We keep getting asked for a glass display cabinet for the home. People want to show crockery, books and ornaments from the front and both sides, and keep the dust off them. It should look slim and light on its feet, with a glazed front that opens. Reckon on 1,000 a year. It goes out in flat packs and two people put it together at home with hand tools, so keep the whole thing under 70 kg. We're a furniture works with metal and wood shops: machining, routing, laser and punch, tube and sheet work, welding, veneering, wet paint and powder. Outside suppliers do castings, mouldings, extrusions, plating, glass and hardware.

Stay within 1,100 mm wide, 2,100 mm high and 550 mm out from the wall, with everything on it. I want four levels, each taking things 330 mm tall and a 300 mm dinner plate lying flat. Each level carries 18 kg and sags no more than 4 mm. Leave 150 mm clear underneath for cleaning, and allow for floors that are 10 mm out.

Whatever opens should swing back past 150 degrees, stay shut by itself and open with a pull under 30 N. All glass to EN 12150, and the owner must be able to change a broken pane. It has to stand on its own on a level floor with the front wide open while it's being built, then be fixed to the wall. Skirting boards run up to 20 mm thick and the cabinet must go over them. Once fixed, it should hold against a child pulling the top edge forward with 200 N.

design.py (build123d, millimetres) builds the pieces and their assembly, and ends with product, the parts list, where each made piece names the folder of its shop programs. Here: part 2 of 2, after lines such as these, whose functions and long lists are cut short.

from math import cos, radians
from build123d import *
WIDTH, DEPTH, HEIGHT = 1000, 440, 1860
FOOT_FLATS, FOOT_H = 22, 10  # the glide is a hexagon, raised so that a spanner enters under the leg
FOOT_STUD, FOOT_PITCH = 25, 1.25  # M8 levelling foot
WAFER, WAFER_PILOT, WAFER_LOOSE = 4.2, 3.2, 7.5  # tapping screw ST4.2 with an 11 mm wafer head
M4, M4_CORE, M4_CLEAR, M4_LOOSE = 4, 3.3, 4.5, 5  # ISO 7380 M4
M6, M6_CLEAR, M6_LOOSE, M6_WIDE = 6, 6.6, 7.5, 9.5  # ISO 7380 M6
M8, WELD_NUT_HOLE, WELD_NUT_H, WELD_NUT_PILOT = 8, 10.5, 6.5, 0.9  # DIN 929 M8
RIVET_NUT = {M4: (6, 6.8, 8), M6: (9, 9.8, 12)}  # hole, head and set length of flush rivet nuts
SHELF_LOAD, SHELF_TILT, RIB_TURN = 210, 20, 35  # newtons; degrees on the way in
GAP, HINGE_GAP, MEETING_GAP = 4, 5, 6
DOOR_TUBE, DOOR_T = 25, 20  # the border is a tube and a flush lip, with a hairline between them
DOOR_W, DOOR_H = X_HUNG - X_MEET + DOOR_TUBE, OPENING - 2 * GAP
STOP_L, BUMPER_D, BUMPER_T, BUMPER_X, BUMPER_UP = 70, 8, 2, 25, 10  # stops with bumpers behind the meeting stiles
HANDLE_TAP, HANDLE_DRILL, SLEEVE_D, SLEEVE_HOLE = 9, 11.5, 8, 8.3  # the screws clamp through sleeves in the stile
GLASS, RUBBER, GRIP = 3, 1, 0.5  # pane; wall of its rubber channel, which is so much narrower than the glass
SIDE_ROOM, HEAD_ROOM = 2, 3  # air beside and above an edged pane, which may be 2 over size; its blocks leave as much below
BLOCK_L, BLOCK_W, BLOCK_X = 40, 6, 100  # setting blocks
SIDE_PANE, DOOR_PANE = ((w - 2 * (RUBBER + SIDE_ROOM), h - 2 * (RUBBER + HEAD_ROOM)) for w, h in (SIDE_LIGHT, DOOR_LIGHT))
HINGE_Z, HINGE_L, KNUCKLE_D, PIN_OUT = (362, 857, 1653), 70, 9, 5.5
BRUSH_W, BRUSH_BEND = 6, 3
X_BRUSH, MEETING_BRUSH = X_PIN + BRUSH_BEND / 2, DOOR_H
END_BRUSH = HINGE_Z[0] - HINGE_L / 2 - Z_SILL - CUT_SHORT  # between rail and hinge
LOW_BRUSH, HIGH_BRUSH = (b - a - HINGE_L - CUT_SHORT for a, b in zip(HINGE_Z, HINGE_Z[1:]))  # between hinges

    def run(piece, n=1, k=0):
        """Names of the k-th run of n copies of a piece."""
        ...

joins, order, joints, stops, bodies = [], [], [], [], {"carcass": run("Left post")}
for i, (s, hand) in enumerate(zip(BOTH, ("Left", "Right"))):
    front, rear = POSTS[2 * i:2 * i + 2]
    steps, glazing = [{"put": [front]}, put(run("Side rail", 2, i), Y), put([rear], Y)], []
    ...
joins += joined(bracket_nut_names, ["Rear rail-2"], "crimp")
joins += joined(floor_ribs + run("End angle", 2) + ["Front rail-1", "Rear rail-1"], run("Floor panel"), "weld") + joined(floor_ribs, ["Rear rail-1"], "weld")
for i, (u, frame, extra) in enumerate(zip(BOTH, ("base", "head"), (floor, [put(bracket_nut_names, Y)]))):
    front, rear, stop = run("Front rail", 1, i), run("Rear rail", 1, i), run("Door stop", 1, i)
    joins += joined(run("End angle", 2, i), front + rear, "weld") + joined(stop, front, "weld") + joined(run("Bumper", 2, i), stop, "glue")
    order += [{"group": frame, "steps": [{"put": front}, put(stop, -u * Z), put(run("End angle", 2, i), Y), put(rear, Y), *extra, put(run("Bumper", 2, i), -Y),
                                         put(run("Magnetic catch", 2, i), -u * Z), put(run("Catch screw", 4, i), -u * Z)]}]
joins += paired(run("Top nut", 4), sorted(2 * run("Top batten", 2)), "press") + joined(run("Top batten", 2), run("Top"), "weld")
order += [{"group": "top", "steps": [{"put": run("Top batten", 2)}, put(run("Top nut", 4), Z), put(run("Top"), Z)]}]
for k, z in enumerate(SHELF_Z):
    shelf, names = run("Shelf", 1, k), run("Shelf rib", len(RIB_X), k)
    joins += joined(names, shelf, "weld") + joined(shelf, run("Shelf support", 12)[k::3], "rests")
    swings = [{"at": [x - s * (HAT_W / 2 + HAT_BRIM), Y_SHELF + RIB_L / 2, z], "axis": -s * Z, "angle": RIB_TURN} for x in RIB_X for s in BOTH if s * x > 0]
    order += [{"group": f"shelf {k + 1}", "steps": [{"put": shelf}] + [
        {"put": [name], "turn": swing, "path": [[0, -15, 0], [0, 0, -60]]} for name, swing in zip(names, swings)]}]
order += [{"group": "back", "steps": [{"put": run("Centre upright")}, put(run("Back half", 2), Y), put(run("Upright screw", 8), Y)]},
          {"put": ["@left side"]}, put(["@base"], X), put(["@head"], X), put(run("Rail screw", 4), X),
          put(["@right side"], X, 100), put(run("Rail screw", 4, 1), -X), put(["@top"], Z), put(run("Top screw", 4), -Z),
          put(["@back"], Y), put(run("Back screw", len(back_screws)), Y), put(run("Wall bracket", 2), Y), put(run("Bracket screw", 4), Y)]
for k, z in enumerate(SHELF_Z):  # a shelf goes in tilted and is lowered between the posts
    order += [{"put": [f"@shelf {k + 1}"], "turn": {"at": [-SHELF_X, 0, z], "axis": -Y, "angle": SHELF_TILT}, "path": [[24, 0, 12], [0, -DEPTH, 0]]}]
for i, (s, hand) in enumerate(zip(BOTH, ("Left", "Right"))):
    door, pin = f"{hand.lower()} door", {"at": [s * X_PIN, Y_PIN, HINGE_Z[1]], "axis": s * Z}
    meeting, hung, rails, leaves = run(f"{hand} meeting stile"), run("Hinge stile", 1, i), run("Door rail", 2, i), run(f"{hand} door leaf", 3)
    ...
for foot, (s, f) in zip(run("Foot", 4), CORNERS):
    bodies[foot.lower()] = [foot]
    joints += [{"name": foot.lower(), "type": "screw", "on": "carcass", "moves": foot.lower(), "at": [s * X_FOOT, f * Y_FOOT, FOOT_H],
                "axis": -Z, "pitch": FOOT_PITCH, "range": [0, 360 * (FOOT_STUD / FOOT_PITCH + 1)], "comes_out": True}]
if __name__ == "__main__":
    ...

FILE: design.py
    made = {
        ("mild steel S235", "black paint"): [
            "Left post", "Right post", "Rear post", "Post cap", "Foot plate", "Side rail", "Long lip", "Short lip", "Back stile", "Shelf support",
            "Front rail", "Rear rail", "Door stop", "Centre upright", "Wall bracket", "Hinge stile", "Left meeting stile", "Right meeting stile",
            "Door rail", "Long door lip", "Short door lip", "Handle"],
        ("steel DC01", "black paint"): [
            "Left hand leg", "Right hand leg", "Left hand taper", "Right hand taper", "End angle", "Top", "Top batten", "Floor panel",
            "Floor rib", "Backplate", "Side bead", "Long door bead", "Short door bead"],
        ("steel DC01", "#83888a paint"): ["Back half"],
        ("aluminium 5754", "black paint"): ["Shelf", "Shelf rib"],
        ("rubber EPDM", "black rubber"): ["Long side gasket", "Short side gasket", "Long door gasket", "Short door gasket"]}
    fasteners = {
        "ISO7380 M6x10": ["Top screw"],
        "ISO7380 M6x16": ["Rail screw", "Bracket screw"],
        "ISO7380 M4x10": ["Hinge screw"],
        "ISO7380 M4x30": ["Handle screw"],
        "TAPPING 3.5x9.5": ["Upright screw", "Long bead screw", "Short bead screw", "Catch screw"]}

    product = {
        "name": "Steel and glass display cabinet",
        "yearly": 1000,
        "pieces": {
            **{name: {"folder": name.lower().replace(" ", "_"), "material": material, "finish": finish}
               for (material, finish), names in made.items() for name in names},
            **{name: {"bought": part, "finish": "blackened steel"} for part, names in fasteners.items() for name in names},
            **{name: {"bought": f"wafer head tapping screw ST{WAFER} x 9.5, cross recess", "material": "steel", "finish": "blackened steel",
                      "threads": [{"male": True, "d": WAFER, "pitch": -1.4, "from": [0, 0, 0], "to": [0, 0, -9.5]}]}
               for name in ("Side bead screw", "Back screw")},
            **{name: {"bought": f"tempered glass pane {w:g} x {h:g} x {GLASS}, EN 12150", "material": "glass", "finish": "clear"}
               for name, (w, h) in (("Side pane", SIDE_PANE), ("Door pane", DOOR_PANE))},
            **{name: {"bought": f"flush knurled rivet nut M{d}", "material": "steel", "finish": "zinc steel",
                      "threads": [{"male": False, "d": d, "pitch": pitch, "from": [0, 0, -3], "to": [0, 0, -RIVET_NUT[d][2]]}]}
               for name, d, pitch in (("Rivet nut", M4, 0.7), ("Rail nut", M6, 1))},
            **{f"{hand} {leaf} leaf": {"bought": f"steel lift-off hinge {HINGE_L} x {KNUCKLE_D}, {hand.lower()} hand, {half}", "material": "steel", "finish": finish}
               for hand in ("Left", "Right") for leaf, half, finish in
               (("frame", "screw-on leaf with pin and brass washer", "blackened steel"), ("door", "weld-on leaf", "black paint"))},
            "Top nut": {"bought": "CLINCH M6", "finish": "black paint"},  # unplated; coated with its weldment
            "Weld nut": {"bought": "hexagon weld nut M8, DIN 929", "material": "steel", "finish": "black paint",
                         "threads": [{"male": False, "d": M8, "pitch": FOOT_PITCH, "from": [0, 0, WELD_NUT_H], "to": [0, 0, -WELD_NUT_PILOT]}]},
            "Foot": {"bought": f"levelling foot M8 x {FOOT_STUD}, hexagon polyamide pad on a steel stud", "material": "steel", "finish": "black plastic", "grams": 18,
                     "threads": [{"male": True, "d": M8, "pitch": FOOT_PITCH, "from": [0, 0, FOOT_H], "to": [0, 0, FOOT_H + FOOT_STUD]}]},
            "Magnetic catch": {"bought": "magnetic cabinet catch, 15 N", "material": "PA6", "finish": "black plastic", "grams": 14},
            "Bumper": {"bought": f"FOOT {BUMPER_D}x{BUMPER_T}", "finish": "black rubber"},
            "Setting block": {"bought": f"self-adhesive glazing block {BLOCK_L} x {BLOCK_W} x {HEAD_ROOM}", "material": "PVC", "finish": "black plastic"},
            **{name: {"bought": f"self-adhesive brush strip {BRUSH_W} wide, pile {gap} high, {length:g} long", "material": "PA6", "finish": "black plastic"}
               for name, gap, length in (("Door brush", GAP, DOOR_W), ("Meeting brush", MEETING_GAP, MEETING_BRUSH), ("Short hinge brush", HINGE_GAP, END_BRUSH),
                                         ("Middle hinge brush", HINGE_GAP, LOW_BRUSH), ("Long hinge brush", HINGE_GAP, HIGH_BRUSH))},

            "Handle sleeve": {"bought": f"spacer sleeve for M4, {SLEEVE_D} x {DOOR_T}", "material": "steel", "finish": "blackened steel"},
            "Stile plug": {"bought": f"ribbed tube plug {DOOR_TUBE} x {DOOR_T}, thin head", "material": "LDPE", "finish": "black plastic"}},
        "bodies": bodies, "joins": joins, "joints": joints, "stops": stops, "order": order,
        "carries": [{"on": [deck], "newtons": SHELF_LOAD} for deck in run("Shelf", 3) + run("Floor panel")],
        "stands": True,  # in use it is also screwed to the wall: free, with both doors open, it tips beyond 6 degrees
        "show": [{"move": {"right door": 110}, "seconds": 1.5}, {"move": {"left door": 110}, "seconds": 1.5},
                 {"move": {"left door": 0}, "seconds": 1.5}, {"move": {"right door": 0}, "seconds": 1.5}],
        "spec": {"size": [WIDTH, None, HEIGHT]},  # over the top; the wall brackets stand higher, behind it
    }
